**Hand-over after the visit to the embankment contractor**

The customer mows reservoir dams, road banks and the strips under solar panels. People with hand machines slip there, so he wants a remote-controlled, battery-electric mower for rough grass. He runs the machines himself and pays for every repair. Stones and hidden stumps are daily events.

What he needs:
- Cut width 1,220 mm (48 inch), with several cutting heights, the lowest no more than 70 mm and the highest at least 120 mm.
- 6 km/h on the level. Work on banks up to 45 degrees, and turning on the spot.
- Four hours of ordinary mowing on one charge. One person must be able to exchange the empty battery in the field without lifting it.
- Gates are 1.5 m wide. The trailer bed is 2.4 m long and carries 350 kg. Under the panels there is 600 mm of height.
- His depot chargers end in blue two-pole 175 A battery plugs. The mower must take these.
- The blades must stand still within 5 s of an emergency stop, also if the supply fails. Everything stops if the radio link is lost.
- Rain, dust and wet grass all season. No oil to fill or check, because of the drinking water.
- A blade strike should cost him minutes and a small part. Wear parts must come out with hand tools, and the cutting unit must tip up for cleaning and come off in the field.

We expect to sell 250 a year. This is a premium machine: price matters, but less than days out of work.

Our works is the usual kind for small-series outdoor machines. We machine, form and cut metal, weld, coat and assemble, and have suppliers for castings, forgings, mouldings, rubber, springs, drives and electronics.

# The design

## What a 45 degree bank asks

I allow 300 kg, to stay under the 350 kg limit. Rolling resistance in grass is taken as 0.1 of the wheel load.

- Climbing 45 degrees: 300 × 9.81 × (0.707 + 0.071) = 2,290 N, or 1,145 N a side.
- Turning on the spot, with 0.7 scrub and axles 531 mm apart: 0.7 × 2,943 × 0.266 = 548 N m. Over a mean track of 826 mm that is 660 N a side, about 810 N with rolling.
- Bridging the foot of a bank, on front castors and rear wheels only, with the centre of mass taken 485 mm ahead of the rear axle: 2,943 × 485 / 1,505 = 950 N at the front. One castor may carry it all, so the front parts are sized for 1 kN. Running into a stump at 6 km/h brings ½ × 300 × 1.66² = 413 J, which they still have to be worked out for.

## Where the cutter goes and how it is split

| Question | Choice | Alternative and why it loses |
|---|---|---|
| Cutter position | Ahead of the carrier | Between the axles: the front tyres flatten the tall grass first |
| Rotors | Three, the middle one 175 mm ahead | One 1,220 mm rotor: its circle is 617 mm longer than the three together, so the machine grows from 2.1 to 2.7 m |
| Rotor row | Staggered | In line: circles that clear by 5 mm leave 5 mm strips uncut |
| Running gear | Four driven wheels, skid steering | Tracks: the whole belt scrubs in each turn, and it is one costly wear part |
| Drive | One gearmotor a side, chained to both wheels | Four hub motors: with one wheel in the air the other needs the whole side's torque, so each would be as strong |
| Battery exchange | Basket that is let down, then driven off | Lifting out: the two cell modules alone weigh 35 kg |

The knives run on circles of 214 mm radius, 396 mm apart sideways. They cut 2 × (396 + 214) = 1,220 mm and overlap by 32 mm. The spindles stand 433 mm apart, so the circles clear by 5 mm.

## Two wheel sizes on one motor

Large 18 x 10-10 tyres go in front, near the centre of mass. Smaller 15 x 6.00-6 tyres go behind, where less weight rests. A 15-tooth pinion drives 37 teeth in front and 30 behind. At 175 rpm both tyres, unloaded, run at 6.0 km/h, so they don't fight each other.

| A side | Needed | Available |
|---|---|---|
| 45 degree climb, at the pinion | 1,145 × 0.223 × 15/37 = 104 N m | 65 N m lasting, 170 peak |
| Spot turn, at the tyre | 810 N | 720 N lasting, 1,880 peak |
| Chain 08B-1, at peak | 170 / 0.0305 = 5.6 kN | breaks at 17.8 kN |

The lasting torque climbs about 23 degrees. Anything steeper uses the short-time rating.

Each hub has a 6206 and a 6007 bearing, 50 mm apart. If one chain does all the work at 45 degrees, the inner one carries about 8 kN against a static rating of about 11 kN. At full peak torque through one chain it sees 12 to 13 kN, over that rating, so the controllers must cap the torque or the bearing must grow.

The chains run at 0.56 m/s, slow enough for grease. The cases hold no oil, and a 10 mm weep hole lets water out. There is no idler: each hub sits on a slotted plate that moves 6 mm to tighten its chain.

Both gearmotors lie across the 450 mm bay, 193 mm long each, and leave 64 mm between them.

## Blades that may hit stones

Each spindle has its own motor: 4.3 N m at 3,200 rpm, with a tip speed of 72 m/s. Belts would add wear parts under the grass. Two knives swing back on impact. Behind them, two 3 mm soft pins at 28 mm radius drive the carrier. At 300 MPa they shear at 2 × 2.1 kN × 0.028 = 118 N m. The blade screw's 27 kN clamping adds up to 27 × 0.15 × 17 = 69 N m on each face of the carrier, which can double that. A spring must cut it to a drag just above the brake's 6.5 N m; then the true release torque needs a test.

For stopping, a relay that closes without current shorts each motor through resistors. A rotor holds ½ × 0.025 × 335² = 1.4 kJ.

## A deck that follows the ground

Two 8 × 50 mm arms of S355, 334 mm between their pivots, let the deck float on its castors. Two tension springs move part of its weight to the drive wheels. The up-stop is a rubber buffer 90 mm from the pivot, with about 3.2 kN a side. That gives at most 288 N m in each arm, or 86 MPa. With one buffer bearing alone it is twice that, and the 6.4 kN is then over the buffer's 4 kN rating. A buffer for 6.4 kN has to replace it.

Ball-lock pins set four heights, on the arms and on the castor frame together. The cuts are 59, 85, 112 and 138 mm. With the tilt pins out the deck folds up 83 degrees for cleaning. With the springs, coupling pins and plug also out, it comes off. A proximity switch stops the blades when the deck is tipped.

## Energy, cables and rain

Two 25.2 V, 120 Ah modules hold 6.0 kWh, which is 4.3 h at a mean of 1.4 kW. All drives at their ratings take 6.7 kW / 0.85 / 50.4 V = 157 A, under the 200 A main fuse. At the 42 V of an empty pack it is 188 A, so near the fuse that the controllers must limit it.

The basket hangs on two pegs and two sprung plungers. Its tail drops 16.4 degrees to the ground, and the pegs then run down ramps as the mower drives away. A charged basket goes on the other way round, but the 27 degree ramps push it back with at least tan 27° × 2/3 = 0.34 of its weight, and its tail presses on the ground with only 0.33. Driving off also pulls a basket forward, with 170 N until its pegs leave their seats. So the tail rail has two lugs with 16 mm holes, and two spikes of 10 × 250 mm go in the box. Driven in through the lugs, leaning back 30 degrees to pass the tail, they hold it both ways; their grip is to be tested.

Once unplugged, the mower has no supply of its own to drive off with. A 5 m lead of 10 mm², with a 60 A fuse at its red end, goes in the box and joins the charged battery to the charging plug. Both gearmotors at their ratings take 2.4 kW / 0.85 / 50.4 V = 56 A, under that fuse. The lead goes on only after the empty battery is unplugged, or the full one would discharge into it. The mower's own red plug is live meanwhile, so it gets a cap. As long as the battery's signal plug is out, the controller keeps the blades off and the speed down to 1 km/h. The lead, the cap and this limit aren't in the model yet.

Electronics sit on a 6 mm aluminium tray under a gasketed cover, with split cable seals. The potted blade controllers and their brake units hang below the tray. The three blade cables run in one wrapped loom from nose to deck, with a keyed plug at the nose. The charging plug sits on the cover behind its own 60 A fuse.

## Making 250 a year

No piece repays a casting or moulding tool at this volume, so shapes are flat, bent or turned.

| Pieces | Material | Process and what it asks |
|---|---|---|
| Side plates 8 mm, chain cases 5 mm, deck 3 mm | S235 | Laser, brake, welding; open corners, powder coat |
| Hood 1.5 mm, top cover 2 mm | S235 | Laser, brake or rolling |
| Hoop, castor frame | S235 tube | Bent, one radius in each |
| Arms, drive axles, hub housings, castor crowns | S355 | Laser or turned |
| Knives | Wear steel 450 HB | Laser, ground edge |
| Blade motor housings | Aluminium 6061-T6 | Turned from a slug, flutes milled |
| Pivot and castor bushes, deck rollers | Acetal | Turned from rod |
| Side bumpers, front flap | PP | Cut flat, bent hot |
| Battery shell | ABS | Bent hot in halves, cemented |

Gearmotors, chains, sprockets, wheels, controllers, cells, lock pins and the hood's gas spring are bought.

## Building and mending it

1. Weld and coat the chassis, then clamp in the lift axle with its arms.
2. Fit the gearmotors, then the hubs as bench-built units.
3. Close each chain through its hand hole and tighten it on its hub's slots.
4. Add the tray, covers, hood and battery.
5. Pin on the finished deck, hook in the springs and fit the wheels.

A front hub comes out with its plate screws once its wheel is off and its chain is open. A rear hub also needs its sprocket taken off first, through the hand hole. A shear pin needs one blade screw.

## Check against the brief

The two winches asked for here are not yet drawn in the model, and both hold up its release.

| Target | Verdict |
|---|---|
| Cut 1,220 mm; heights | Met: 1,220 mm; 59 to 138 mm in four steps |
| 6 km/h | Just missed: 6.0 km/h is at the tyres' free radii, and loaded they roll on less; the gearmotors need a few per cent more speed |
| 45 degree banks | Missed for lasting climbs: the rated torque ends at about 23 degrees, and 45 is a short-time load. With all mass at the battery's height (305 mm) it tips sideways no sooner than 51 degrees. Grip to be tested, and doubtful on wet grass: it needs a coefficient above 1, since the castors carry weight but don't drive. A stump of 80 mm under the uphill wheels can also use up the 6 degrees left to tipping. A braked winch for 350 × 9.81 × 0.778 = 2.7 kN, the pull at the trailer's limit, roped from above the centre of mass to an anchor at the crest, must hold the mower; its mass, current, use across the bank and a rope run that the knives can't reach have to be worked out |
| Turning on the spot | Met on the level within the short-time torque, 810 of 1,880 N a side; on a bank to be worked out |
| Four hours | To be tested; rests on the 1.4 kW mean. Rolling at 6 km/h takes 294 × 1.66 / 0.85 = 0.57 kW of it, which leaves 0.28 kW a blade motor; if they need more, the pack must grow |
| Battery exchange without lifting | Missed as it stands: the basket's tail is let down and raised by hand, about a third of the weight. A small hand winch on the hoop, which holds its load when let go, must take this over. Its place and a rope run clear of the hood and of the basket's way out have to be worked out: the basket's top rail rises to within 19 mm of the hoop's rear bar. The mower drives off on the lead from the charged battery; the spikes' grip is to be tested |
| 1.5 m gate, 2.4 m bed, 600 mm height | Met: 1.27 m, 2.10 m with castors turned forward, 510 mm |
| 350 kg | To be weighed; 300 kg is an estimate, without the winches |
| Charger plug | Met for the plug, up to 60 A; the customer has yet to say if his chargers suit a lithium pack of 58.8 V; a battery off the machine has a red plug, and is charged through the lead from the box |
| Blades still in 5 s | To be tested; estimate under 4 s |
| Stop on radio loss | To be tested |
| Rain and dust | To be tested |
| No oil to fill or check | Met: no oil bath, and bearings and gearmotors are greased for life. The chains' spray grease can leave by the weep holes, so one allowed near drinking water has to be chosen |
| Strike repair, hand tools, deck off | Met in layout, but for the blade screw's clamping, which must be cut; release torque and the effort to tip the deck to be tested |
| Price | Not costed |

Trade-offs I accept:
- The 6 mm of take-up covers 1.3 % stretch on the rear chain and 1.5 % on the front one. After that the chain is replaced.
- The blade brake doesn't hold at rest.
- The hood sinks when it is opened less than 20 degrees.
- At full load the battery lasts about three quarters of an hour.

design.py (build123d, millimetres) builds the pieces and their assembly, and ends with product, the parts list, where each made piece names the folder of its shop programs. Its other words: bodies: what moves as one, the first standing still; joins: how the copies of a body hold; joints: a tree, each at 0 in the pose drawn; stops: copies that meet at the end of a range; loops: pins that close a linkage; couples: gears, screws, belts and cables; rolls: how it runs on the floor; springs: their two ends; cables: drawn only; order: each copy with the way it comes from, and how far; show: about six seconds of the product at work; along: threaded on before the wire is fixed; yearly: how many are made in a year; spec: the ratings, loads, sizes and flows of such a product; drives: what moves each axis; tools: tool points with their payload; tolerances: datums, sizes and fits that matter, by piece. Part 1 of 5:

FILE: design.py
"""Radio-controlled electric mower: a four-wheel-drive skid-steer carrier with a 48-inch rough-cut deck.

x runs rearward, y to the right, z up from the ground. Where a piece comes in pairs, copy 1 is the left one.
"""
import math
from functools import cache

from build123d import *


SIDES = (-1, 1)
X, Y, Z = Vector(1, 0, 0), Vector(0, 1, 0), Vector(0, 0, 1)
CLEAR = {3: 3.4, 4: 4.5, 5: 5.5, 6: 6.6, 8: 9, 10: 11, 12: 12.5}  # clearance holes
PANEL_HOLE = 22.3  # IEC 60947-5-1 panel hole
RIVET_HOLE, RIVET_HEAD = 7, 1  # for a rivet nut M5

# Wheels: 18 x 10-10 in front, 15 x 6.00-6 behind
FRONT_R, REAR_R, FRONT_X, REAR_X = 223, 181, -46, 485
FRONT_Y, REAR_Y = 440, 386  # middle of each tyre; it runs 14 or more clear of the axle plates and their screws
FRONT_DISC, REAR_DISC = 460, 391  # where each rim's disc seats on its flange
FRONT_STUDS, REAR_STUDS = (4, 100, 12), (3, 72, 10)  # count, circle, thread
FLANGE_T, DISC_T, PILOT_D = 10, 4, 36

# Chassis
PLATE_Y, PLATE_T = 225, 8  # inner face of the side plates
CASE_Y, CASE_T = 290, 5  # outer face of the chain cases
SIDE_OUTLINE = [(-82, 418), (-252, 168), (-110, 86), (566, 86), (566, 249), (190, 318)]
TUBE_D, TUBE_WALL = 32, 3
UPPER_TUBE, LOWER_TUBE = (-76, 398), (-226, 176)
NOSE_Y, NOSE_T = 140, 5
FLOOR_Z, BULKHEAD_X = 92, 255
BEARER, BEARER_WALL, BEARER_XS, TRAY_Z = 25, 2.5, (-40, 212), 302
AXLE_PLATE_T, CHAIN_SLACK, CHAIN_TAKE_UP = 6, 3, 6  # each hub's plate slides on its slots, both ways from the taut length of a new chain
AXLE_PLATE_OUTLINE = [(-72, 366, 25), (-160, 250, 25), (-160, 170, 25), (-76, 108, 25), (160, 108, 12), (178, 150), (230, 258, 18), (10, 346, 40)]
AXLE_PLATE_BOLTS = [(-62, 340), (90, 292), (206, 246), (146, 126), (-62, 124), (-144, 212)]
REAR_PLATE_OUTLINE = [(398, 104, 12), (559, 104, 12), (559, 246, 12), (398, 260, 12)]
REAR_PLATE_BOLTS = [(418, 240), (542, 230), (542, 120), (418, 120)]
CASE_GAP = 5.5
# The chains run greased, with no oil bath: the cases and their covers only keep grass and grit out. The bearings and gearmotors are sealed and greased for life.
OIL_PLUG = (263, 274)  # closes the hole for a chain spray's tube, over the rear chain's upper run; the front chain is sprayed through the case plug's hole
WEEP_HOLE, WEEP_D = (300, 256), 10  # x and y in each case's floor; it stays open, so that water runs out
# Hand holes in the side plates, where each chain is closed and its slack is felt
REAR_WINDOW_D, REAR_WINDOW = 136, [(290, 118, 20), (REAR_X, 118), (REAR_X, 232), (290, 232, 20)]
REAR_COVER, REAR_COVER_T = [(260, 88, 8), (564, 88, 8), (564, 246, 8), (500, 260, 30), (260, 260, 8)], 4
REAR_COVER_BOLTS = [(274, 102), (380, 102), (470, 102), (553, 130), (553, 234), (420, 248), (335, 248), (274, 180)]
FRONT_WINDOW = [(0, 124, 16), (74, 124, 16), (74, 280, 16), (0, 280, 16)]
FRONT_COVER, FRONT_COVER_T = [(-18, 104, 10), (92, 104, 10), (92, 300, 10), (-18, 300, 10)], 2
FRONT_COVER_BOLTS = [(-6, 114), (80, 114), (80, 290), (-6, 290)]
ACCESS_D, ACCESS_WALL = 16, 2  # ways for the driver through the chain cases

# Chain drive, ISO 606 08B-1
PITCH, ROLLER_D, TOOTH_T = 12.7, 8.51, 7.2
PINION_TEETH, FRONT_TEETH, REAR_TEETH = 15, 37, 30
FRONT_LINKS, REAR_LINKS = 60, 74
REAR_ROW, FRONT_ROW = 249.1, 269.9  # y of the two chains
SPROCKET_Y = 245.5  # inner face of the axle sprockets
GEARMOTOR_PCD, GEARMOTOR_THREAD, GEARMOTOR_L, GEARMOTOR_PILOT, GEARMOTOR_LEAN = 100, 16, 193, 70, 7
PINION_FROM, PINION_TO, PINION_KEY_Z = 18, 51, 34  # along the gearmotor's shaft
KEY_TURNS = (0, 180)  # two keys in each pinion and sprocket: 120 MPa on their flanks where a tyre slips

# Hub units: z outward from the housing's seat
HOUSING_PCD, HOUSING_PILOT, HOUSING_FLANGE, HOUSING_L = 96, 72, 12, 68
INNER_BEARING_Z, OUTER_BEARING_Z, SPACER_L, AXLE_KEY_Z = -5, 46, 2.5, -27.5
AXLE_END_PLAY = 0.3  # between the axle's shoulder and the outer bearing, so that the end screw never loads the balls
AXLE_KEYSEAT = (15, AXLE_KEY_Z, 8, 40, 4)  # on radius, at z, width, length, depth
WASHER_D, WASHER_T, END_THREAD = 38, 4, (10, 22, 28)  # thread, tapped depth, drilled depth
BEARINGS = {"6206": (30, 62, 16), "6007": (35, 62, 14), "6005": (25, 47, 12), "6204": (20, 47, 14)}  # ISO 15
HUB_SEAT, SPINDLE_SEAT, FLOATING_SEAT = 61.98, 46.98, 47.02  # the middles of N7, N7 and G7

# Hoop and basket
HOOP_START, HOOP_TAIL = Vector(259, 256, 325), Vector(835, 188, 440)
HOOP_WALL, HOOP_BEND = 2, 64
BASKET_Y, BASKET_BEND, RAIL_D, RAIL_WALL, MESH_T = 175, 55, 20, 2, 1.5
BASKET_X, BASKET_LOW, BASKET_TAIL_LOW, BASKET_TAIL_TOP = 268, 134, 735, 806
RAIL_DROP = 28  # the top rail's plane under the hoop's
POST_Y, POST_T = 108, 4
MESH_HOLE, MESH_PITCH = 10, 14
# The basket hangs by two pegs in hooks and by two ring plungers at its tail. With these drawn its tail is let down to the ground, and the mower drives off it
# while the pegs leave their shallow seats (170 N) and run down two ramps
PEG, PEG_D, PEG_END, PEG_SEAT, BASKET_DROP = (285, 234), 20, 217, 1, 16.4
RAMP_T, RAMP_KNEE, RAMP_FOOT, BASKET_CHEEK = 15, 312, (560, 97), (40, 8)
# Two loose spikes, 10 x 250, hold the tail on the ground; their holes leave room for the basket to turn by its drop
SPIKE_LUG_T, SPIKE_LUG_RISE, SPIKE_AT, SPIKE_HOLE, SPIKE_Y = 5, 5, 23, 16, 80
PLUNGER_D, PLUNGER_STROKE, PLUNGER_BODY, PLUNGER_SPIGOT = 10, 10, (20, 30), (14, 3)

# Top cover and hood
TOP_Z, TOP_Y, SEAM_X, SEAM_SLOPE, COVER_T = 506, 222, 178, 0.42, 2
COVER_LEAN, ARCH_T = 0.2, 5
HINGE, HINGE_Y, HINGE_T, HOOD_OPEN = (144, 466), 166, 6, 96
HINGE_PIN, HINGE_LUG_T, HINGE_BUSH = 10, 8, (10.1, 12, 18, 1)  # length of the shoulder screw; the bush's bore, outside, flange and its thickness
HOOD_T, HOOD_GAP, HOOD_TAPER, HOOD_LEAN, HOOD_CORNER = 1.5, 6, 0.045, 0.235, 75
HOOD_CREASE, HOOD_TAIL = 768, (838, 457)
VENT, VENT_HOLE, VENT_PITCH = ((287, 97), (661, 60)), 8, 12  # x and half width at each end
BAFFLE_DROP, BAFFLE_BOLTS = 22, [(318, 128), (477, 104), (636, 88)]
# The strut pushes the hood open over its whole swing: it holds it from 20 degrees up, and under that the hood sinks with 2 J.
STRUT_TOP, STRUT_FOOT, STRUT_Y = (128, 542), (440, 396), HINGE_Y + HINGE_T / 2 + 8.5
STRUT_PIN = 12  # length of the shoulder that each eye turns on
AERIAL_X, AERIAL_SIZE, AERIAL_STUD = 198, (20, 40, 4), 10

# Cartridge
CARTRIDGE_L, CARTRIDGE_W, CARTRIDGE_H, CARTRIDGE_TILT = 348, 276, 290, 2.5
END_T, END_DEPTH, SHELL_T, SHELL_R = 2, 45, 4, 20
FOAM_T, FOAM_SHUT, FOAM_W = 4, 2.8, 10  # gaskets of closed-cell EPDM foam, free and squeezed
MODULE_Y, MODULE_ZS, MODULE_BOLT = -35, (78, 212), 72
CARTRIDGE = Pos(264, 0, 152) * Rot(0, -CARTRIDGE_TILT, 0)

# Deck: x rearward from the outer spindles, z up from its top
DECK = Pos(-576, 0, 217)
DECK_T, DECK_BEVEL, DECK_DROP, DECK_REAR_BEVEL = 3, 28, 22, 70
DECK_EDGE = [(-510, 90), (-320, 385), (-292, 560), (-135, 622), (120, 622), (252, 589)]  # right half, front to rear
SKIRT_Z, LIP_Z, BUMPER_T, BUMPER_SINK, FLAP_T, FLAP_BEND = -135, -58, 15, 13.6, 3, 8
SPINDLES = [(0, -396, 90), (-175, 0, -35), (0, 396, -90)]  # x, y, way of the cable gland
CUT_R, KNIFE_PIVOT, KNIFE_W, KNIFE_T = 214, 140, 50, 4
CARRIER_Z, CARRIER_T, SHEAR_PIN_D, SHEAR_PIN_R = -95, 6, 3, 28
WING_SPAN, WING_Y, WING_L, WING_RISE = (66, 136), 46, 40, 35  # the carrier's wings lift the grass and blow it rearward
MOTOR_D, MOTOR_H, MOTOR_FLANGE_D, MOTOR_PCD, MOTOR_BOLTS = 135, 50, 176, 158, 6
FLUTES, FLUTE_D, FLUTE_PCD, FLUTE_FOOT, GLAND_Z, GLAND_D = 24, 11, 137, 4, 34, 20
STATOR_D, STATOR_Z, STACK, ROTOR_BORE, SPINDLE_KEY_Z = 115, -3, 25, 72, -74.5
ROLLER_AT, ROLLER_DIA, ROLLER_W, ROLLER_PIN = (264, -88), 80, 36, 40

# Deck linkage
LIFT, LIFT_AXLE_D, ARM_Y, ARM_T, ARM_DEPTH = (-70, 262), 20, 181, 8, 50
LIFT_BLOCK_T, LIFT_BLOCK_H, LIFT_BLOCK_L, LIFT_CAP_L, LIFT_BOLT, LIFT_TAP, CLAMP_GAP = 20, 64, 32, 20, 21, 23, 1  # the pivot's clamps
LIFT_UP, LIFT_BUFFER_R, LIFT_BUFFER, SHELF_T = 20, 90, (50, 20), 10  # the up-stop: 3.2 kN a side where the mower bridges the foot of a bank
REST_AT, REST_LUG_T, REST_GAP = (-238, 235), 5, 3  # for transport the arms lie on two plungers, which are locked back while it mows
CHANNEL_W, CHANNEL_T, CHANNEL_Z = 36, 3, 14
TILT, CROSS_TUBE, CHAIN_BOLT = (172, 58), (112, 50), (-14, 78)
CROSS_D, CROSS_WALL, CHANNEL_BOLTS = 30, 2.5, (-128, 50)
SPRING_EYE, SPRING_HOLE, SPRING_D, SPRING_WIRE, SPRING_FREE = (-116, 408), 8, 32, 4, 240
SPRING_BOLT_R = 27  # from the upper nose tube
LINK_WIRE, LINK_PITCH, LINK_W, LINKS = 4, 24, 17, 5
PIN_HOLE, PIN_GRIP, PIN_TIP = 10.3, 40, 9.6  # ball lock pins
TILT_STEP, TRANSPORT, DECK_FOLD = 4.6, 26, 83  # the deck's angles on the arms
TILT_HOLES = {2 * TILT_STEP: 59, TILT_STEP: 74, 0: 89, -TILT_STEP: 44, TRANSPORT: 74}  # at each angle, the radius of the holes that line up
FOLD_HOLE = (24, 7)  # in the arm's nose; the pin goes in from the inner side and holds the deck upright

# Guard frame: x rearward from its pivot
GUARD_PIVOT, GUARD_RISE = (107, 54), 2.8
GUARD = DECK * Pos(GUARD_PIVOT[0], 0, GUARD_PIVOT[1]) * Rot(0, GUARD_RISE, 0)
GUARD_W, GUARD_H, GUARD_WALL, GUARD_BEND = 25, 40, 2, 75
GUARD_PATH = [(28, 560), (-398, 560), (-640, 474)]
HEIGHT_PIN, HEIGHT_STEP, HEIGHT_HOLES = -297, 2.7, (-2, -1, 0, 1)  # the pin along the rail; degrees from hole to hole; steps down
SLEEVE_D, SLEEVE_L, BUSH_D, BUSH_L, BUSH_FLANGE = 50, 60, 26, 20, 2
KINGPIN_D, CASTOR_BUSH_D, CASTOR_BUSH_L, SLEEVE_POCKET = 25, 31, 19, 21
CASTOR_R, CASTOR_TRAIL, CASTOR_DROP = 120, 45, 198
FORK_GAP, FORK_SPAN, FORK_TOP, FORK_T, CROWN_T = 108, (-62, -20), -44, 6, 10
FORK_BOLT = (-41, -54)


# ---------------------------------------------------------------- ways of drawing

def spot(point, normal, along=None):
    """A place at a point, with its z along the normal."""
    return Location(Plane(Vector(point), x_dir=along, z_dir=Vector(normal)))


def across(x, y, z, side=1):
    """A place whose z points to the right (side 1) or to the left."""
    return spot((x, y, z), (0, side, 0), (1, 0, 0))


def upright(y):
    """The sketch plane at y on which a point is (x, z); it extrudes toward -y."""
    return Plane.XZ.offset(-y)


def side_view(point):
    return point.X, point.Z


def flip(point, side=-1):
    x, y, *rest = point
    return (x, side * y, *rest)


def both(half):
    """A right half outline, closed by its mirror image."""
    return [*half, *[flip(p) for p in reversed(half)]]


def ring(count, circle, start=0):
    return [Rot(0, 0, start + k * 360 / count) * Pos(circle / 2, 0, 0) for k in range(count)]


def corner(a, b, c):
    """The point that three planes share."""
    (n1, d1), (n2, d2), (n3, d3) = [(p.z_dir, p.z_dir.dot(p.origin)) for p in (a, b, c)]
    return (n2.cross(n3) * d1 + n3.cross(n1) * d2 + n1.cross(n2) * d3) / n1.dot(n2.cross(n3))


def at_x(x):
    return Plane.YZ.offset(x)


def at_z(z):
    return Plane.XY.offset(z)


def sloping(a, b):
    """The plane through two points (x, z), square to the side view; from front to rear it faces up."""
    return Plane((a[0], 0, a[1]), x_dir=(b[0] - a[0], 0, b[1] - a[1]), z_dir=(a[1] - b[1], 0, b[0] - a[0]))


def outline(points):
    """A face from corners (u, v) or (u, v, radius)."""
    face = Face(Wire.make_polygon([Vector(p[0], p[1]) for p in points]))
    for p in points:
        if len(p) > 2 and p[2]:
            face = face.fillet_2d(p[2], [min(face.vertices(), key=lambda v: math.hypot(v.X - p[0], v.Y - p[1]))])
    return face if face.normal_at().Z > 0 else -face


def slab(plane, points, thick, mode=Mode.ADD):
    extrude(plane * outline(points), thick, dir=plane.z_dir, mode=mode)


def oblong(long, wide, radius):
    return both([(-long / 2, wide / 2, radius), (long / 2, wide / 2, radius)])


def holes(places, d, reach=9):
    with Locations(*places):
        Cylinder(d / 2, 2 * reach, mode=Mode.SUBTRACT)


def block(x0, x1, y0, y1, z0, z1, mode=Mode.ADD):
    with Locations(((x0 + x1) / 2, (y0 + y1) / 2, (z0 + z1) / 2)):
        Box(abs(x1 - x0), abs(y1 - y0), abs(z1 - z0), mode=mode)


def post(d, z0, z1, at=Location(), mode=Mode.ADD):
    with Locations(at * Pos(0, 0, (z0 + z1) / 2)):
        Cylinder(d / 2, abs(z1 - z0), mode=mode)


def hexagon(flats, z0, z1, mode=Mode.ADD):
    corners = [(flats / math.sqrt(3) * math.cos(k * math.pi / 3), flats / math.sqrt(3) * math.sin(k * math.pi / 3)) for k in range(6)]
    extrude(at_z(z0) * outline(corners), z1 - z0, dir=Z, mode=mode)


def spun(section):
    """Revolves a half section of points (r, z) about z."""
    revolve(Plane.XZ * outline(section), Axis.Z)


def stepped(steps, start, lead=0.5, bore=False):
    """Points (r, z) along a shaft or bore of steps (diameter, end), with a lead-in on each outer corner."""
    points, way = [], -1 if bore else 1
    for k, (d, end) in enumerate(steps):
        r = d / 2
        before = k == 0 or way * (d - steps[k - 1][0]) > 2 * lead
        after = k == len(steps) - 1 or way * (d - steps[k + 1][0]) > 2 * lead
        points += [(r - way * lead, start), (r, start + lead)] if before else [(r, start)]
        points += [(r, end - lead), (r - way * lead, end)] if after else [(r, end)]
        start = end
    return points


def turned(start, outside, inside=None, lead=0.5):
    """The half section of a turned piece, from its steps outside and inside."""
    bore = stepped(inside, start, lead, bore=True) if inside else [(0, start), (0, outside[-1][1])]
    return stepped(outside, start, lead) + bore[::-1]


def blind_hole(at, thread, deep, drilled):
    """A tapped hole that goes down from a place, over a tap drill's hole with its point."""
    core = (thread - {10: 1.5, 12: 1.75}[thread]) / 2
    section = [(0, 0), (thread / 2, 0), (thread / 2, -deep), (core, -deep), (core, -drilled), (0, -drilled - 0.45 * core)]
    add(at * Solid.revolve(Plane.XZ * outline(section), 360, Axis.Z), mode=Mode.SUBTRACT)


def keyway(r, z, width, length, depth, turns=(0,)):
    """DIN 6885 keyseats in a shaft, at these angles from +x."""
    seat = [(-length / 2, -width / 2), (length / 2, -width / 2), (length / 2, width / 2), (-length / 2, width / 2)]
    for turn in turns:
        way = X.rotate(Axis.Z, turn)
        slab(Plane(way * (r - depth) + Z * z, x_dir=Z, z_dir=way), [(*p, width / 2 - 0.001) for p in seat], depth + 1, Mode.SUBTRACT)


def set_in(points, by):
    """An anticlockwise outline with each edge moved inward by its own amount."""
    moved = []
    for k, p in enumerate(points):
        e0, e1 = (p - points[k - 1]).normalized(), (points[(k + 1) % len(points)] - p).normalized()
        turn = e0.cross(e1).Z
        moved.append(p + (e0 * by[k] - e1 * by[k - 1]) / -turn if abs(turn) > 1e-6 else p + Z.cross(e1) * by[k])
    return moved


def facing(points):
    return sum((a.cross(b) for a, b in zip(points, points[1:] + points[:1])), Vector()).normalized()


def folded(thick, panels, inward, radius=None, beside=(), gap=0.1, butt=None):
    """Bent sheet. Each panel is a list of corners (x, y, z) or (x, y, z, radius) on one skin of the sheet; the metal
    lies toward `inward` of the first. A panel is bent from the first earlier one that shares an edge with it. Other
    shared edges, also with the panels `beside` of another piece, are left as open corners for a weld."""
    radius = radius or thick
    panels = [[tuple(p) for p in panel] for panel in panels]
    corners = lambda panel: [Vector(*tuple(p)[:3]) for p in panel]
    edges = lambda panel: list(zip(c := corners(panel), c[1:] + c[:1]))
    near = lambda a, b: (a - b).length < 0.01
    within = lambda p, a, b: (p - a).length + (b - p).length < (b - a).length + 1e-6
    shared = lambda a, b, panel: [(k, near(a, c)) for k, (c, d) in enumerate(edges(panel)) if near(a, c) and near(b, d) or near(a, d) and near(b, c)]
    if facing(corners(panels[0])).dot(Vector(inward)) > 0:
        panels[0].reverse()
    bends = []
    for i, panel in enumerate(panels[1:], 1):
        j, k, same = next((j, k, hit[0][1]) for j in range(i) for k, e in enumerate(edges(panels[j])) if (hit := shared(*e, panel)))
        if same:
            panel.reverse()
        bends.append((j, k, i, shared(*edges(panels[j])[k], panel)[0][0]))
    bent = {(j, k) for j, k, _, _ in bends} | {(i, m) for _, _, i, m in bends}
    solids, trimmed, turns = [], [], {}
    for i, panel in enumerate(panels):
        normal, back = facing(corners(panel)), []
        for k, (a, b) in enumerate(edges(panel)):
            other = next((p for p in [*panels, *beside] if p is not panel and shared(a, b, p)), None)
            if other is None:
                back.append((butt or thick + 0.1) * any(within(a, *e) and within(b, *e) for p in beside for e in edges(p)))
                continue
            c, d = edges(other)[shared(a, b, other)[0][0]]
            onward = facing(corners(other)).cross(d - c).normalized()
            turn, convex = 180 - onward.get_angle(normal.cross(b - a)), onward.dot(normal) < 0
            turns[i, k] = turn, convex
            half = math.tan(math.radians(turn / 2))
            back.append((radius + thick * convex) * half if (i, k) in bent else thick * half + 0.1 if convex else gap)
        plane = Plane(corners(panel)[0], z_dir=normal)
        flat = set_in([plane.to_local_coords(p) for p in corners(panel)], back)
        trimmed.append([plane.from_local_coords(p) for p in flat])
        solids.append(Solid.extrude(plane * outline([(p.X, p.Y, *q[3:]) for p, q in zip(flat, panel)]), normal * -thick))
    for j, k, i, m in bends:
        (a, b), (c, d), normal, count = edges(trimmed[j])[k], edges(trimmed[i])[m], facing(corners(panels[j])), len(panels[j])
        way, (turn, convex) = (b - a).normalized(), turns[j, k]
        start = max(thick / 2 * ((j, (k - 1) % count) in bent), (d - a).dot(way))  # a relief where two bends meet
        end = min((b - a).length - thick / 2 * ((j, (k + 1) % count) in bent), (c - a).dot(way))
        p, q = a + way * start, a + way * end
        axis = Axis(p - normal * (radius + thick), way) if convex else Axis(p + normal * radius, -way)
        solids.append(Solid.revolve(Face(Wire.make_polygon([p, q, q - normal * thick, p - normal * thick])), turn, axis))
    return solids[0].fuse(*solids[1:], tol=1e-4).clean()


def wall(path, low, high):
    """Upright panels along a path in plan."""
    return [[(*a, high), (*b, high), (*b, low), (*a, low)] for a, b in zip(path, path[1:])]


def carved(planes, rounded=(), radius=0):
    """What lies behind all the planes; the edges between the pairs in `rounded` are rounded first."""
    solid = Solid.make_box(1400, 1000, 700, Plane((0, -500, 0)))
    first = list({id(p): p for pair in rounded for p in pair}.values())
    for plane in first:
        solid = solid.split(plane, Keep.BOTTOM)
    solid = solid.fillet(radius, [e for e in solid.edges() if any(lies_on(e, a) and lies_on(e, b) for a, b in rounded)])
    for plane in planes:
        solid = solid.split(plane, Keep.BOTTOM)
    return solid


def lies_on(shape, plane):
    return all(abs(plane.to_local_coords(Vector(v)).Z) < 1e-3 for v in shape.vertices())


def thickened(faces, thick):
    solids = [Solid.thicken(f, -thick) for f in faces]
    return solids[0].fuse(*solids[1:], tol=1e-3)


def bent_tube(points, radius, section):
    """Sweeps a section along straight runs with one bend radius."""
    with BuildLine() as path:
        FilletPolyline(*points, radius=radius)
    a, b, c = (Vector(p) for p in points[:3])
    return Solid.sweep(Plane(a, x_dir=(b - a).cross(c - b), z_dir=b - a) * section, path.wire())


def flat_bar(w, thick):
    return outline(both([(-w / 2, thick / 2), (w / 2, thick / 2)]))


def round_tube(d, wall_t):
    return Face(Wire.make_circle(d / 2), [Wire.make_circle(d / 2 - wall_t)])


def box_tube(w, h, wall_t):
    skin = lambda t: outline([(a * (w / 2 - t), b * (h / 2 - t), 2 * wall_t - t) for a, b in ((-1, -1), (1, -1), (1, 1), (-1, 1))]).outer_wire()
    return Face(skin(0), [skin(wall_t)])


def sawn(section, length):
    with BuildPart() as piece:
        extrude(at_z(-length / 2) * section, length, dir=Z)
    return piece.part


def staggered(u0, u1, v0, v1, pitch):
    """The points of a 60-degree perforation, symmetric about v = 0."""
    rows = range(int((u1 - u0) / (pitch * 0.866)) + 1)
    return [(u0 + i * pitch * 0.866, v) for i in rows for j in range(-60, 61) if v0 <= (v := (j + i % 2 / 2) * pitch) <= v1]


# ---------------------------------------------------------------- standard parts

HEADS = {"ISO7380": {3: (5.7, 1.65, 2), 4: (7.6, 2.2, 2.5), 5: (9.5, 2.75, 3), 6: (10.5, 3.3, 4), 8: (14, 4.4, 5), 10: (17.5, 5.5, 6)},
         "ISO4762": {4: (7, 4, 3), 5: (8.5, 5, 4), 6: (10, 6, 5), 8: (13, 8, 6)},
         "ISO4017": {6: (10, 4, 0), 8: (13, 5.3, 0), 10: (16, 6.4, 0), 12: (18, 7.5, 0)},
         "ISO10642": {6: (13.44, 3.72, 4)}}  # across, high, key
NUTS = {3: (5.5, 2.4, 4), 6: (10, 5.2, 7), 8: (13, 6.8, 9.2), 10: (16, 8.4, 11.4), 12: (18, 10.8, 14.4)}  # ISO 10511
WELD_NUTS = {4: (9, 3.5), 5: (9, 4), 8: (14, 6.5)}  # DIN 929
WASHERS = {5: (5.3, 15, 1.2), 6: (6.4, 18, 1.6), 8: (8.4, 16, 1.6)}  # ISO 7093 on plastics, ISO 7089 over slots
BUFFER_STUD = 15


@cache
def make_screw(name):
    standard, size = name.split()
    d, length = (int(v) for v in size[1:].split("x"))
    head, high, key = HEADS[standard][d]
    with BuildPart() as screw:
        shank = [(0, -length), (d / 2 - 0.5, -length), (d / 2, -length + 0.5)]
        if standard == "ISO7380":
            spun(shank + [(d / 2, 0), (head / 2, 0), (head / 2, 0.15 * high), (0.42 * head, 0.55 * high), (0.24 * head, high), (0, high)])
            hexagon(key, 0.4 * high, high, Mode.SUBTRACT)
        elif standard == "ISO4762":
            spun(shank + [(d / 2, 0), (head / 2, 0), (head / 2, high - 0.4), (head / 2 - 0.4, high), (0, high)])
            hexagon(key, high / 2, high, Mode.SUBTRACT)
        elif standard == "ISO10642":
            spun(shank + [(d / 2, -high), (head / 2, 0), (0, 0)])
            hexagon(key, -2.5, 0, Mode.SUBTRACT)
        else:
            spun(shank + [(d / 2, 0), (0, 0)])
            hexagon(head, 0, high)
    return screw.part


@cache
def make_nut(d):
    flats, high, top = NUTS[d]
    with BuildPart() as nut:
        hexagon(flats, 0, high)
        spun([(0, high), (0.47 * flats, high), (0.4 * flats, top), (0, top)])
        post(d, 0, top, mode=Mode.SUBTRACT)
    return nut.part


@cache
def make_ring(bore, outside, high):
    with BuildPart() as piece:
        spun([(bore / 2, 0), (outside / 2, 0), (outside / 2, high), (bore / 2, high)])
    return piece.part


def raceway(r, wide):
    """The groove in which a bearing's balls run, and by which they hold its two rings together."""
    return [(r, wide / 2 - 2.5), (r - 1, wide / 2 - 1), (r - 1, wide / 2 + 1), (r, wide / 2 + 2.5)]


@cache
def make_inner_ring(size):
    bore, outside, wide = BEARINGS[size]
    land = (bore + 0.32 * (outside - bore)) / 2
    with BuildPart() as race:
        spun([(land, 0), *raceway(land, wide), (land, wide), *stepped([(bore, wide)], 0, 0.6, bore=True)[::-1]])
    return race.part


@cache
def make_outer_ring(size):
    bore, outside, wide = BEARINGS[size]
    seal, lip = (bore + 0.32 * (outside - bore)) / 2 + 0.03, (outside - 0.3 * (outside - bore)) / 2
    with BuildPart() as race:
        spun([(seal, 0.3), (lip, 0.3), (lip, 0), *stepped([(outside, wide)], 0, 0.6), (lip, wide), (lip, wide - 0.3), (seal, wide - 0.3),
              *raceway(seal, wide)[::-1]])
    return race.part


@cache
def make_shaft_seal(shaft, bore):
    with BuildPart() as seal:  # DIN 3760, 7 wide
        spun([(shaft / 2, 1), (shaft / 2 + 2, 0.5), (shaft / 2 + 2.5, 5), (bore / 2 - 2, 5), (bore / 2 - 2, 0), (bore / 2, 0), (bore / 2, 7),
              (shaft / 2 + 1, 7)])
    return seal.part


@cache
def make_key(width, high, length, form="A"):
    with BuildPart() as key:  # DIN 6885
        with BuildSketch(Plane((0, 0, 0), x_dir=Z, z_dir=X)):
            SlotOverall(length, width) if form == "A" else Rectangle(length, width)
        extrude(amount=high)
    return key.part


@cache
def make_buffer(d, high, stud=6):
    with BuildPart() as buffer:
        spun([(0, -BUFFER_STUD), (stud / 2, -BUFFER_STUD), (stud / 2, 0), (d / 2, 0), (d / 2, high, 2), (0, high)])
    return buffer.part


@cache
def make_baffle_buffer():
    with BuildPart() as buffer:
        spun([(3, 0), (10, 0), (10, 16, 2), (0, 16), (0, 12), (3, 12)])
    return buffer.part


@cache
def make_panel_nut():
    with BuildPart() as nut:
        hexagon(27, 0, 5)
        post(22, 0, 5, mode=Mode.SUBTRACT)
    return nut.part


@cache
def make_weld_nut(d):
    flats, high = WELD_NUTS[d]
    with BuildPart() as nut:
        hexagon(flats, 0, high)
        post(d, 0, high, mode=Mode.SUBTRACT)
    return nut.part


@cache
def make_thin_nut():
    with BuildPart() as nut:
        hexagon(SENSOR_NUT_FLATS, 0, SENSOR_NUT_H)
        post(SENSOR_D, 0, SENSOR_NUT_H, mode=Mode.SUBTRACT)
    return nut.part


@cache
def make_rivet_nut(wall_t):
    with BuildPart() as nut:  # M5, with its neck upset behind the wall
        r, fold = RIVET_HOLE / 2, -wall_t - 1.5
        spun([(2.5, -12), (3.1, -12), (r, -11.6), (r, fold), (r + 1, fold), (r + 1, -wall_t), (r, -wall_t), (r, 0), (5, 0), (5, RIVET_HEAD), (2.8, RIVET_HEAD),
              (2.8, -6.5), (2.5, -6.5)])
    return nut.part


@cache
def make_o_ring(bore, cord):
    with BuildPart() as seal:
        Torus((bore + cord) / 2, cord / 2)
    return seal.part


@cache
def make_grommet(hole, bore, sheet):
    r, half = hole / 2, sheet / 2
    with BuildPart() as grommet:
        spun([(r, half), (r + 2, half), (r + 1, half + 2), (bore / 2, half + 2), (bore / 2, -half - 1.5), (r - 0.5, -half - 1.5), (r + 0.6, -half), (r, -half)])
    return grommet.part


@cache
def make_end_washer():
    with BuildPart() as washer:  # hard, so that it stays flat over the bore under the 27 kN of its screw
        post(WASHER_D, 0, WASHER_T)
        holes([Location()], CLEAR[10])
    return washer.part


# ---------------------------------------------------------------- chain drive

def pitch_radius(teeth):
    return PITCH / 2 / math.sin(math.pi / teeth)


def centres(teeth, links):
    """The distance from the pinion at which a chain of so many links closes."""
    far = 250
    for _ in range(30):
        lean = math.asin((pitch_radius(teeth) - pitch_radius(PINION_TEETH)) / far)
        far = (links - PINION_TEETH * (0.5 - lean / math.pi) - teeth * (0.5 + lean / math.pi)) * PITCH / 2 / math.cos(lean)
    return far


FRONT_AXLE, REAR_AXLE = Vector(FRONT_X, 0, FRONT_R), Vector(REAR_X, 0, REAR_R)
FRONT_C, REAR_C, SPAN = centres(FRONT_TEETH, FRONT_LINKS), centres(REAR_TEETH, REAR_LINKS), (REAR_AXLE - FRONT_AXLE).length
MOTOR_AXIS = FRONT_AXLE + (REAR_AXLE - FRONT_AXLE).normalized().rotate(Axis.Y,
        math.degrees(math.acos((FRONT_C ** 2 + SPAN ** 2 - REAR_C ** 2) / (2 * FRONT_C * SPAN)))) * FRONT_C
TO_FRONT, TO_REAR = (FRONT_AXLE - MOTOR_AXIS).normalized(), (REAR_AXLE - MOTOR_AXIS).normalized()
FRONT_SEAT = REAR_SEAT = CASE_Y + AXLE_PLATE_T
FRONT_LEAD = math.remainder(TO_REAR.get_signed_angle(TO_FRONT, Y) * PINION_TEETH / 360, 1)  # in pitches: both chains lie in the teeth of one pinion
FRONT_HUBS = [spot(FRONT_AXLE + Y * s * FRONT_SEAT, Y * s, TO_FRONT.rotate(Axis.Y, -FRONT_LEAD * 360 / FRONT_TEETH)) for s in SIDES]
REAR_HUBS = [spot(REAR_AXLE + Y * s * REAR_SEAT, Y * s, TO_REAR) for s in SIDES]
HUBS = FRONT_HUBS + REAR_HUBS
GEARMOTORS = [spot(MOTOR_AXIS + Y * s * PLATE_Y, Y * s, Z.rotate(Axis.Y, -GEARMOTOR_LEAN)) for s in SIDES]
GEARMOTOR_HOLES = ring(4, GEARMOTOR_PCD, 45)
GEARMOTOR_BOLTS = [side_view((GEARMOTORS[1] * p).position) for p in GEARMOTOR_HOLES]
PINIONS = [spot(MOTOR_AXIS + Y * s * PLATE_Y, Y * s, -TO_REAR) for s in SIDES]


@cache
def make_chain(teeth, links, lead=0):
    r1, r2, far = pitch_radius(PINION_TEETH), pitch_radius(teeth), centres(teeth, links)
    lean = math.asin((r2 - r1) / far)
    wrap, run = PINION_TEETH * (0.5 - lean / math.pi) / 2, far * math.cos(lean) / PITCH  # in pitches
    pins = []
    for n in range(-links // 2, links // 2):
        k = abs(n + lead)
        if k < wrap:
            p = Vector(-r1, 0).rotate(Axis.Z, -k * 360 / PINION_TEETH)
        elif k < wrap + run:
            p = Vector(0, r1).rotate(Axis.Z, math.degrees(lean)) + Vector(math.cos(lean), math.sin(lean)) * (k - wrap) * PITCH
        else:
            p = Vector(far, 0) + Vector(r2, 0).rotate(Axis.Z, (links / 2 - k) * 360 / teeth)
        pins.append(Vector(p.X, math.copysign(1, n + lead) * p.Y))
    places = [Location((p + q) / 2, (0, 0, math.degrees(math.atan2(q.Y - p.Y, q.X - p.X)))) for p, q in zip(pins, pins[1:] + pins[:1])]
    plates = [at * plate for k, at in enumerate(places) for plate in link_plates(k % 2)]
    rollers = [Pos(p) * link_plates(2)[0] for p in pins]
    with BuildPart() as chain:
        add(plates + rollers, clean=False)
    return chain.part


@cache
def link_plates(kind):
    """The two plates of an inner link (0) or an outer link (1), or a roller on its pin (2)."""
    with BuildPart() as link:
        if kind == 2:
            spun([(0, -8.5), (2.2, -8.5), (2.2, -4.2), (ROLLER_D / 2, -4.2), (ROLLER_D / 2, 4.2), (2.2, 4.2), (2.2, 8.5), (0, 8.5)])
        else:
            with BuildSketch(*[at_z(z) for z in ((-5.6, 4), (-7.3, 5.8))[kind]]):
                SlotCenterToCenter(PITCH, 11.8)
            extrude(amount=1.6 - 0.1 * kind)
    return link.part.solids()


def toothed(teeth, z):
    """A sprocket's row of teeth about z, with a gap toward +x."""
    r, seat, step = pitch_radius(teeth), ROLLER_D / 2 + 0.2, 360 / teeth
    gap = [Vector(r + 2.4, -5.5), Vector(r - 1.4, -seat + 0.2), Vector(r - seat, 0), Vector(r - 1.4, seat - 0.2), Vector(r + 2.4, 5.5)]
    rim = []
    for k in range(teeth):
        a, b, c, d, e = (p.rotate(Axis.Z, k * step) for p in gap)
        rim += [Edge.make_line(a, b), Edge.make_three_point_arc(b, c, d), Edge.make_line(d, e), Edge.make_line(e, gap[0].rotate(Axis.Z, (k + 1) * step))]
    extrude(at_z(z - TOOTH_T / 2) * Face(Wire(rim)), TOOTH_T, dir=Z)


@cache
def make_axle_sprocket(teeth, row, seat):
    with BuildPart() as sprocket:
        toothed(teeth, row - seat)
        post(52, SPROCKET_Y - seat, INNER_BEARING_Z - SPACER_L)
        holes([Location()], 30, 60)
        block(-18.3, 18.3, -4, 4, -60, 0, Mode.SUBTRACT)
    return sprocket.part


@cache
def make_twin_pinion():
    with BuildPart() as pinion:
        toothed(PINION_TEETH, REAR_ROW - PLATE_Y)
        toothed(PINION_TEETH, FRONT_ROW - PLATE_Y)
        post(45, PINION_FROM, PINION_TO)
        holes([Location()], 25, 60)
        block(-15.8, 15.8, -4, 4, 0, 60, Mode.SUBTRACT)
    return pinion.part


@cache
def make_gearmotor_case():
    with BuildPart() as case:
        post(GEARMOTOR_PILOT, 0, 5)
        spun([(0, 0), (60, 0), (60, -66), (62, -66), (62, -158), (52, -158), (52, -186),  # gearbox, motor, brake
              (36, -186), (36, -GEARMOTOR_L, 3), (0, -GEARMOTOR_L)])  # encoder cap
        with Locations((0, 0, -115)):
            with PolarLocations(62, 24, 7.5):
                Box(10, 7, 70, mode=Mode.SUBTRACT)  # cooling ribs
        block(50, 80, -24, 24, -150, -100)  # terminal box
        holes(GEARMOTOR_HOLES, 8, GEARMOTOR_THREAD)
        post(25.1, -30, 5, mode=Mode.SUBTRACT)
    return case.part


@cache
def make_gearmotor_output():
    with BuildPart() as shaft:
        spun(turned(-29.9, [(25, 5.1), (32, PINION_FROM), (25, PINION_TO - 1)]))
        keyway(12.5, PINION_KEY_Z, 8, 28, 4, KEY_TURNS)
        blind_hole(Pos(0, 0, PINION_TO - 1), 10, 22, 26)
    return shaft.part


# ---------------------------------------------------------------- hubs and wheels

HOUSING_SECTION = turned(INNER_BEARING_Z, [(HOUSING_PILOT, 0), (116, HOUSING_FLANGE), (76, HOUSING_L)],
                         [(HUB_SEAT, INNER_BEARING_Z + 16), (55, OUTER_BEARING_Z), (HUB_SEAT, HOUSING_L)])
AXLE_SHOULDER = OUTER_BEARING_Z + 14 + AXLE_END_PLAY


def axle_section(seat, disc):
    flange = disc - FLANGE_T - seat
    return turned(SPROCKET_Y + 1 - seat, [(30, INNER_BEARING_Z + 16), (35, AXLE_SHOULDER), (40, flange), (PILOT_D, disc - seat + DISC_T)])


@cache
def make_bearing_housing():
    with BuildPart() as housing:
        spun(HOUSING_SECTION)
        holes([p * Pos(0, 0, 6) for p in ring(4, HOUSING_PCD, 45)], 10, 7)
    return housing.part


def axle(seat, disc):
    with BuildPart() as shaft:
        spun(axle_section(seat, disc))
        keyway(*AXLE_KEYSEAT, KEY_TURNS)
        blind_hole(spot((0, 0, SPROCKET_Y + 1 - seat), -Z), *END_THREAD)
    return shaft.part


@cache
def make_front_axle():
    return axle(FRONT_SEAT, FRONT_DISC)


@cache
def make_rear_axle():
    return axle(REAR_SEAT, REAR_DISC)


def studs(pattern):
    return ring(*pattern[:2], 180)


def wheel_flange(pattern):
    with BuildPart() as flange:
        post(pattern[1] + 2.6 * pattern[2], -FLANGE_T, 0)
        holes([Location()], PILOT_D + 0.3, FLANGE_T)
        holes(studs(pattern), pattern[2], FLANGE_T)
    return flange.part


@cache
def make_front_flange():
    return wheel_flange(FRONT_STUDS)


@cache
def make_rear_flange():
    return wheel_flange(REAR_STUDS)


def rim(lip, bead, well, half, disc, pattern):
    """A pressed steel drop-centre rim about the tyre's middle, with its disc at z = disc."""
    barrel = [(lip, half - 5), (bead, half - 5, 2), (bead, 0.72 * half - 3, 4), (well + 8, 0.62 * half - 3, 4), (well + 8, 0.45 * half - 3, 4),
              (well + 3, 0.36 * half - 3, 4)]
    skin = [(lip, half, 2), (bead - 3, half, 6), (bead - 3, 0.72 * half, 4), (well + 5, 0.62 * half, 4), (well + 5, 0.45 * half, 4), (well, 0.36 * half, 4)]
    with BuildPart() as wheel:
        web = [(well, disc + DISC_T, 5), (PILOT_D / 2 + 0.15, disc + DISC_T), (PILOT_D / 2 + 0.15, disc), (well, disc)]
        spun(barrel[::-1] + skin + web + [flip(p) for p in skin[::-1]] + [flip(p) for p in barrel])
        holes([p * Pos(0, 0, disc) for p in studs(pattern)], pattern[2] + 1, 6)
    return wheel.part


@cache
def make_front_rim():
    return rim(141, 127, 104, 118, FRONT_DISC - FRONT_Y, FRONT_STUDS)


@cache
def make_rear_rim():
    return rim(89, 76, 58, 63, REAR_DISC - REAR_Y, REAR_STUDS)


@cache
def make_valve():
    with BuildPart() as valve:
        spun([(0, 0), (7, 0), (5, 8), (4, 20), (5, 20), (5, 32, 1.5), (0, 32)])
    return valve.part


def carcass(half, wall_t):
    """Revolves a tyre's carcass through a half section that runs from the crown to the bead."""
    bead, wide = half[-1]
    lining = [(r - wall_t, z - wall_t, corner_r - wall_t) for r, z, corner_r in half[:-3]] + [(bead, wide - wall_t)]
    side = half + lining[::-1]
    spun(side + [flip(p) for p in side[::-1]])


def treaded(tyre, lugs, pitches, radius, high):
    """Tread blocks all round. Each lug: its corners, z, foot radius, lean, and its place within the pitch."""
    envelope, blocks = Solid.make_cylinder(radius, 400, at_z(-200)), []
    for corners, z, r, lean, phase in lugs:
        lug = Solid.extrude(at_z(-6) * outline(corners), Z * (high + 6))
        lug = (Rot(0, 0, 20) * Pos(r, 0, z) * Rot(0, 90 - lean, 0) * lug).intersect(envelope).solid().cut(tyre)
        lug = max(lug.solids(), key=lambda s: s.center().X)
        blocks += [Rot(0, 0, (k + phase) * 360 / pitches - 20) * lug for k in range(pitches)]
    return Part(Compound([tyre.solid(), *blocks]).wrapped)


@cache
def make_front_tyre():
    bar = lambda wide, long: both([(-wide / 2, long / 2), (wide / 2, long / 2)])
    hook = lambda s: [(s * u, v) for u, v in ((-18, -11), (4, -11), (18, 1), (18, 20), (6, 20), (0, 8), (-18, 8))]
    zed = [(-36, -14), (2, -14), (10, -5), (36, -5), (36, 14), (-2, 14), (-10, 5), (-36, 5)]
    lugs = [(zed, 0, 211.5, 0, 0), (bar(32, 22), 0, 211.5, 0, 0.5)]
    for s in SIDES:
        lugs += [(hook(s), s * 62, 208, s * 7, 0.1), (bar(36, 22), s * 62, 208, s * 7, 0.62), (bar(34, 28), s * 101, 195, s * 36, 0.35),
                 (bar(34, 22), s * 101, 195, s * 36, 0.85), (bar(18, 24), s * 113, 172, s * 72, 0.35)]
    with BuildPart() as tyre:
        carcass([(212, 26, 200), (203, 123, 44), (154, 124, 12), (146, 117), (141.2, 113), (127, 113)], 7)
    return treaded(tyre.part, lugs, 13, FRONT_R, 12)


@cache
def make_rear_tyre():
    chevron = [(-9, -13), (0, -10), (9, -13), (9, 11), (0, 14), (-9, 11)]
    lugs = [(chevron, 0, 176.2, 0, 0)]
    for s in SIDES:
        lugs += [(chevron, s * 21.5, 175.2, s * 5, 0.5), (chevron, s * 43, 171.5, s * 13, 0), (both([(-9, 12), (9, 12)]), s * 63, 161, s * 45, 0.5)]
    with BuildPart() as tyre:
        carcass([(176.5, 14, 120), (170, 74, 34), (108, 76, 22), (94, 62), (89.2, 58), (76, 58)], 6)
    return treaded(tyre.part, lugs, 36, REAR_R, 5)


# ---------------------------------------------------------------- chassis

def ledge(x):
    """The height of the chain cases' top."""
    (x0, z0), (x1, z1) = (SIDE_OUTLINE[0], SIDE_OUTLINE[5]) if x < SIDE_OUTLINE[5][0] else (SIDE_OUTLINE[5], SIDE_OUTLINE[4])
    return z0 + (z1 - z0) * (x - x0) / (x1 - x0)


def chain_slots(bolts, way):
    """Slots through an axle plate that stands at y = 0, and tightens its chain by sliding that way."""
    with BuildSketch(upright(0), mode=Mode.PRIVATE) as sketch:
        for x, z in bolts:
            loose, tight = Vector(x, 0, z) + way * CHAIN_SLACK, Vector(x, 0, z) - way * CHAIN_TAKE_UP
            SlotCenterPoint(side_view((loose + tight) / 2), side_view(loose), CLEAR[8])
    extrude(sketch.sketch, 9, both=True, mode=Mode.SUBTRACT)


def moved_to(places, y):
    return [Pos(0, y - p.position.Y, 0) * p for p in places]

@cache
def make_side_plate():
    with BuildPart() as plate:
        slab(upright(PLATE_T / 2), [(*p, 0 if p == SIDE_OUTLINE[5] else 8) for p in SIDE_OUTLINE], PLATE_T)
        holes([across(*MOTOR_AXIS)], GEARMOTOR_PILOT + 0.3)
        holes([across(x, 0, z) for x, z in GEARMOTOR_BOLTS], CLEAR[8])
        holes([across(*REAR_AXLE)], REAR_WINDOW_D)
        for window in (FRONT_WINDOW, REAR_WINDOW):
            slab(upright(PLATE_T / 2), window, PLATE_T, Mode.SUBTRACT)
        holes([across(x, 0, z) for x, z in FRONT_COVER_BOLTS + REAR_COVER_BOLTS], 6)
        holes([across(*on_nose(*p)) for p in NOSE_SCREWS], ACCESS_D + 0.2)
        holes([across(x, 0, z) for x, z in (UPPER_TUBE, LOWER_TUBE)], 6.5)  # vents for the welded tubes
    return plate.part


def chain_case(s):
    face = [(x, s * CASE_Y, z) for x, z in SIDE_OUTLINE]
    inner = s * (PLATE_Y + PLATE_T)
    flanges = [[a, b, (b[0], inner, b[2]), (a[0], inner, a[2])] for a, b in zip(face, face[1:] + face[:1])]
    front, rear = Pos(0, s * CASE_Y, 0) * across(*FRONT_AXLE), REAR_HUBS[s > 0]
    with BuildPart() as case:
        add(folded(CASE_T, [face, *flanges], Y * -s, gap=CASE_GAP))
        holes([front], 166)  # window for the sprocket, which runs on to the pinion
        with Locations(spot(FRONT_AXLE - TO_FRONT * 93 + Y * s * CASE_Y, Y, TO_FRONT)):
            Box(186, 76, 18, mode=Mode.SUBTRACT)
        holes([across(*(FRONT_AXLE - TO_FRONT * 186 + Y * s * CASE_Y))], 76)
        holes([across(x, s * CASE_Y, z) for x, z in GEARMOTOR_BOLTS], ACCESS_D)
        holes([across(*on_nose(*p, s * CASE_Y)) for p in NOSE_SCREWS], ACCESS_D + 0.2)
        holes([across(x, s * CASE_Y, z) for x, z in AXLE_PLATE_BOLTS + REAR_PLATE_BOLTS], CLEAR[8])
        travel = CHAIN_SLACK + CHAIN_TAKE_UP
        slab(Plane(rear * Pos(travel / 2 - CHAIN_SLACK, 0, -20)), oblong(90 + travel, 90, 10), 20, Mode.SUBTRACT)  # room for the rear hub's screws
        holes([across(OIL_PLUG[0], s * CASE_Y, OIL_PLUG[1])], 8)
        holes([Pos(*flip(WEEP_HOLE, s), SIDE_OUTLINE[2][1])], WEEP_D)
    return case.part


@cache
def make_left_chain_case():
    return chain_case(-1)


@cache
def make_right_chain_case():
    return chain_case(1)


@cache
def make_axle_plate():
    with BuildPart() as plate:
        slab(upright(AXLE_PLATE_T / 2), AXLE_PLATE_OUTLINE, AXLE_PLATE_T)
        holes([across(*FRONT_AXLE)], HOUSING_PILOT + 0.3)
        holes(moved_to([FRONT_HUBS[1] * p for p in ring(4, HOUSING_PCD, 45)], 0), CLEAR[10])
        chain_slots(AXLE_PLATE_BOLTS, TO_FRONT)
        holes([across(*on_nose(*NOSE_SCREWS[1]))], ACCESS_D + 2 * CHAIN_TAKE_UP)
    return plate.part


@cache
def make_rear_axle_plate():
    with BuildPart() as plate:
        slab(upright(AXLE_PLATE_T / 2), REAR_PLATE_OUTLINE, AXLE_PLATE_T)
        holes([across(*REAR_AXLE)], HOUSING_PILOT + 0.3)
        holes(moved_to([REAR_HUBS[1] * p for p in ring(4, HOUSING_PCD, 45)], 0), CLEAR[10])
        chain_slots(REAR_PLATE_BOLTS, TO_REAR)
    return plate.part


CASE_W, FILLER_T = CASE_Y - PLATE_Y - PLATE_T, 10


@cache
def make_case_filler():
    with BuildPart() as filler:  # welded into the gap that the brake needs between the case's two top flanges
        slab(at_z(-FILLER_T / 2), [(0, 0), (CASE_W, 0, 9), (CASE_W, 0.5 - 2 * CASE_T), (0, 0.5 - 2 * CASE_T)], FILLER_T)
    return filler.part


@cache
def make_access_tube():
    return sawn(round_tube(ACCESS_D, ACCESS_WALL), CASE_Y - PLATE_Y)


def hand_hole_cover(edge, bolts, thick):
    with BuildPart() as cover:
        slab(upright(thick / 2), edge, thick)
        holes([across(x, 0, z) for x, z in bolts], CLEAR[6])
    return cover.part


@cache
def make_sprocket_cover():
    return hand_hole_cover(REAR_COVER, REAR_COVER_BOLTS, REAR_COVER_T)


@cache
def make_chain_cover():
    return hand_hole_cover(FRONT_COVER, FRONT_COVER_BOLTS, FRONT_COVER_T)


RAMP_Y = PLATE_Y - REAR_COVER_T - RAMP_T  # its inner face


@cache
def make_basket_ramp():
    (x, z), seat, sole = PEG, PEG_D / 2 + 0.15, REAR_COVER[0][1]
    roof, floor = z + seat + PEG_SEAT, z - seat + PEG_SEAT
    hook = [(x - 24, z - 26, 6), (x - 24, z + 26, 6), (RAMP_KNEE - 2, z + 26, 3), (RAMP_KNEE - 2, roof + 4), (RAMP_KNEE - 12, roof), (x - 6, roof), (x - 6, floor + 3)]
    with BuildPart() as ramp:
        slab(upright(RAMP_T / 2), hook + [(x, floor), (RAMP_KNEE, floor, 20), RAMP_FOOT, (RAMP_FOOT[0], sole), (RAMP_FOOT[0] - 18, sole),
                                          (RAMP_KNEE - 4, z - 26, 10)], RAMP_T)
        holes([across(x, 0, z)], 2 * seat)
    return ramp.part


@cache
def make_nose_tube():
    return sawn(round_tube(TUBE_D, TUBE_WALL), 2 * PLATE_Y)


@cache
def make_front_bearer():
    return bearer(2 * NOSE_Y)


@cache
def make_rear_bearer():
    return bearer(2 * PLATE_Y)


TRAY_BOLT_Y, BEARER_TOP = 100, TRAY_Z - RIVET_HEAD


def bearer(length):
    with BuildPart() as tube:
        add(sawn(box_tube(BEARER, BEARER, BEARER_WALL), length))
        holes([spot((0, -BEARER / 2, s * TRAY_BOLT_Y), Y) for s in SIDES], RIVET_HOLE, 3)
    return tube.part


NOSE = sloping(LOWER_TUBE, UPPER_TUBE)  # x up the nose from the lower tube, z forward
NOSE_SCREWS = [(60, -20), (170, -20)]  # along and out of that plane


def on_nose(u, w, y=0):
    return NOSE.origin + NOSE.x_dir * u + NOSE.z_dir * w + Y * y


@cache
def make_nose_plate():
    with BuildPart() as plate:
        slab(upright(NOSE_T / 2), [LOWER_TUBE, (-184, 150), (-20, 225, 20), (-20, 330, 10), (-44, 376), UPPER_TUBE], NOSE_T)
        holes([across(x, 0, z) for x, z in (UPPER_TUBE, LOWER_TUBE)], TUBE_D + 0.2)
        holes([across(LIFT[0], 0, LIFT[1])], TUBE_D + 6)  # way for the lift tube
        block(LIFT[0], -200, -9, 9, LIFT[1] - TUBE_D / 2 - 3, LIFT[1] + TUBE_D / 2 + 3, Mode.SUBTRACT)
        holes([across(*on_nose(*p)) for p in NOSE_SCREWS], CLEAR[5])
    return plate.part


@cache
def make_nose_cover():
    low, high, proud, deep = 26, 205, 20, -34
    face = [on_nose(u, proud, y) for u, y in ((low, -NOSE_Y), (low, NOSE_Y), (high, NOSE_Y), (high, -NOSE_Y))]
    sides = [[on_nose(u, w, s * NOSE_Y) for u, w in ((low, proud), (high, proud), (high, deep), (low, deep))] for s in SIDES]
    top = [on_nose(high, proud, -NOSE_Y), on_nose(high, proud, NOSE_Y)]
    for u, w, y in ((high + 30, -14, 120), (high + 30, -14, 60), (high + 9, 9.8, 44), (high + 9, 9.8, -44), (high + 30, -14, -60), (high + 30, -14, -120)):
        top.append(on_nose(u, w, y))  # with the notch for the deck loom
    with BuildPart() as cover:
        add(folded(COVER_T, [face, *sides, top], X))
        holes([across(*on_nose(*p, s * NOSE_Y)) for p in NOSE_SCREWS for s in SIDES], CLEAR[5], 4)
    return cover.part


@cache
def make_floor_pan():
    line = [(-206, 150), (-110, FLOOR_Z), (BULKHEAD_X, FLOOR_Z), (BULKHEAD_X, 112)]
    with BuildPart() as pan:
        panels = [[(a[0], -PLATE_Y, a[1]), (a[0], PLATE_Y, a[1]), (b[0], PLATE_Y, b[1]), (b[0], -PLATE_Y, b[1])] for a, b in zip(line, line[1:])]
        add(folded(3, [panels[1], panels[0], panels[2]], Z))
        holes([Pos(x, s * 190, FLOOR_Z) for x in (-70, 210) for s in SIDES], 14)  # drains
    return pan.part


@cache
def make_spring_lug():
    with BuildPart() as lug:
        slab(at_z(-CHANNEL_T / 2), both([(4, 15), (SPRING_BOLT_R + 10, 10, 8.5)]), CHANNEL_T)
        holes([Location()], TUBE_D + 0.1)
        holes([Pos(SPRING_BOLT_R, 0, 0)], 8.4)
    return lug.part


@cache
def make_spring_link():
    reach = math.dist(SPRING_EYE, UPPER_TUBE)
    with BuildPart() as link:
        with BuildSketch(at_z(-LINK_WIRE / 2)):
            SlotCenterPoint(((SPRING_BOLT_R + reach) / 2, 0), (reach, 0), 18)
        extrude(amount=LINK_WIRE)
        holes([Pos(SPRING_BOLT_R, 0, 0)], 8.4)
        holes([Pos(reach, 0, 0)], SPRING_HOLE)
    return link.part


SHELF_W = PLATE_Y - NOSE_Y - NOSE_T


@cache
def make_buffer_shelf():
    with BuildPart() as shelf:  # a bridge from the nose plate to the side plate; x forward
        slab(Plane.XY, both([(-60, SHELF_W / 2), (0, SHELF_W / 2), (LIFT_BUFFER[0] / 2 + 2, 22, 10)]), SHELF_T)
        holes([Location()], 10, SHELF_T)
    return shelf.part


@cache
def make_rest_lug():
    (x, z), (tube_x, tube_z) = REST_AT, LOWER_TUBE
    with BuildPart() as lug:
        slab(upright(REST_LUG_T / 2), [(x - 18, z + 16, 14), (x + 14, z + 16, 12), (tube_x + 15, tube_z + 3), (tube_x - 15, tube_z - 3)], REST_LUG_T)
        holes([across(tube_x, 0, tube_z)], TUBE_D + 0.1)
        holes([across(x, 0, z)], PLUNGER_SPIGOT[0] + 0.3)
    return lug.part


def lift_clamp(length, way, *bores):
    """One half of the clamp for the lift axle, behind it (way 1) or ahead of it; x rearward from the axle. Each bore: its size and its end."""
    with BuildPart() as half:
        slab(at_z(-LIFT_BLOCK_T / 2), both([(way * CLAMP_GAP / 2, LIFT_BLOCK_H / 2), (way * length, LIFT_BLOCK_H / 2, 3)]), LIFT_BLOCK_T)
        holes([Location()], LIFT_AXLE_D, LIFT_BLOCK_T)
        for d, end in bores:
            holes([spot((0, s * LIFT_BOLT, 0), X) for s in SIDES], d, end)
    return half.part


@cache
def make_lift_block():
    return lift_clamp(LIFT_BLOCK_L, 1, (8, LIFT_TAP), (6.8, LIFT_BLOCK_L))


@cache
def make_lift_cap():
    return lift_clamp(LIFT_CAP_L, -1, (CLEAR[8], LIFT_CAP_L))


# ---------------------------------------------------------------- hoop and basket

HOOP = sloping((HOOP_START.X, HOOP_START.Z), (HOOP_TAIL.X, HOOP_TAIL.Z))
HOOP_RUN = (HOOP_TAIL - HOOP_START).normalized()
HOOP_PATH = both([tuple(HOOP_START), tuple(HOOP_TAIL)])
HOOP_UP = HOOP.z_dir


def on_hoop(x, side=1):
    return Vector(flip(HOOP_START + HOOP_RUN * (x - HOOP_START.X) / HOOP_RUN.X, side))


def hoop_place(x, side):
    """On the hoop's axis: x rearward along it, z up from its plane."""
    return spot(on_hoop(x, side), HOOP_UP, Vector(flip(HOOP_RUN, side)))


@cache
def make_hoop():
    with BuildPart() as hoop:
        add(bent_tube(HOOP_PATH, HOOP_BEND, round_tube(TUBE_D, HOOP_WALL)))
    return hoop.part


STAYS = [spot((0, on_hoop(0, s).Y, 0), Z, Vector(HOOP_RUN.X, s * HOOP_RUN.Y, 0)) for s in SIDES]  # the upright planes under the hoop's legs
STRETCH, GUSSET_IN = math.hypot(HOOP_RUN.X, HOOP_RUN.Y) / HOOP_RUN.X, 11


@cache
def make_hoop_gusset():
    high = math.sqrt((TUBE_D / 2) ** 2 - (GUSSET_IN - 2) ** 2)
    over = lambda x: (x * STRETCH, on_hoop(x).Z + high / HOOP_UP.Z + 0.05)
    with BuildPart() as gusset:
        slab(upright(2), [(244, 366), (248, 358), over(263), over(318), (over(318)[0], over(318)[1] + 2)], 4)
    return gusset.part
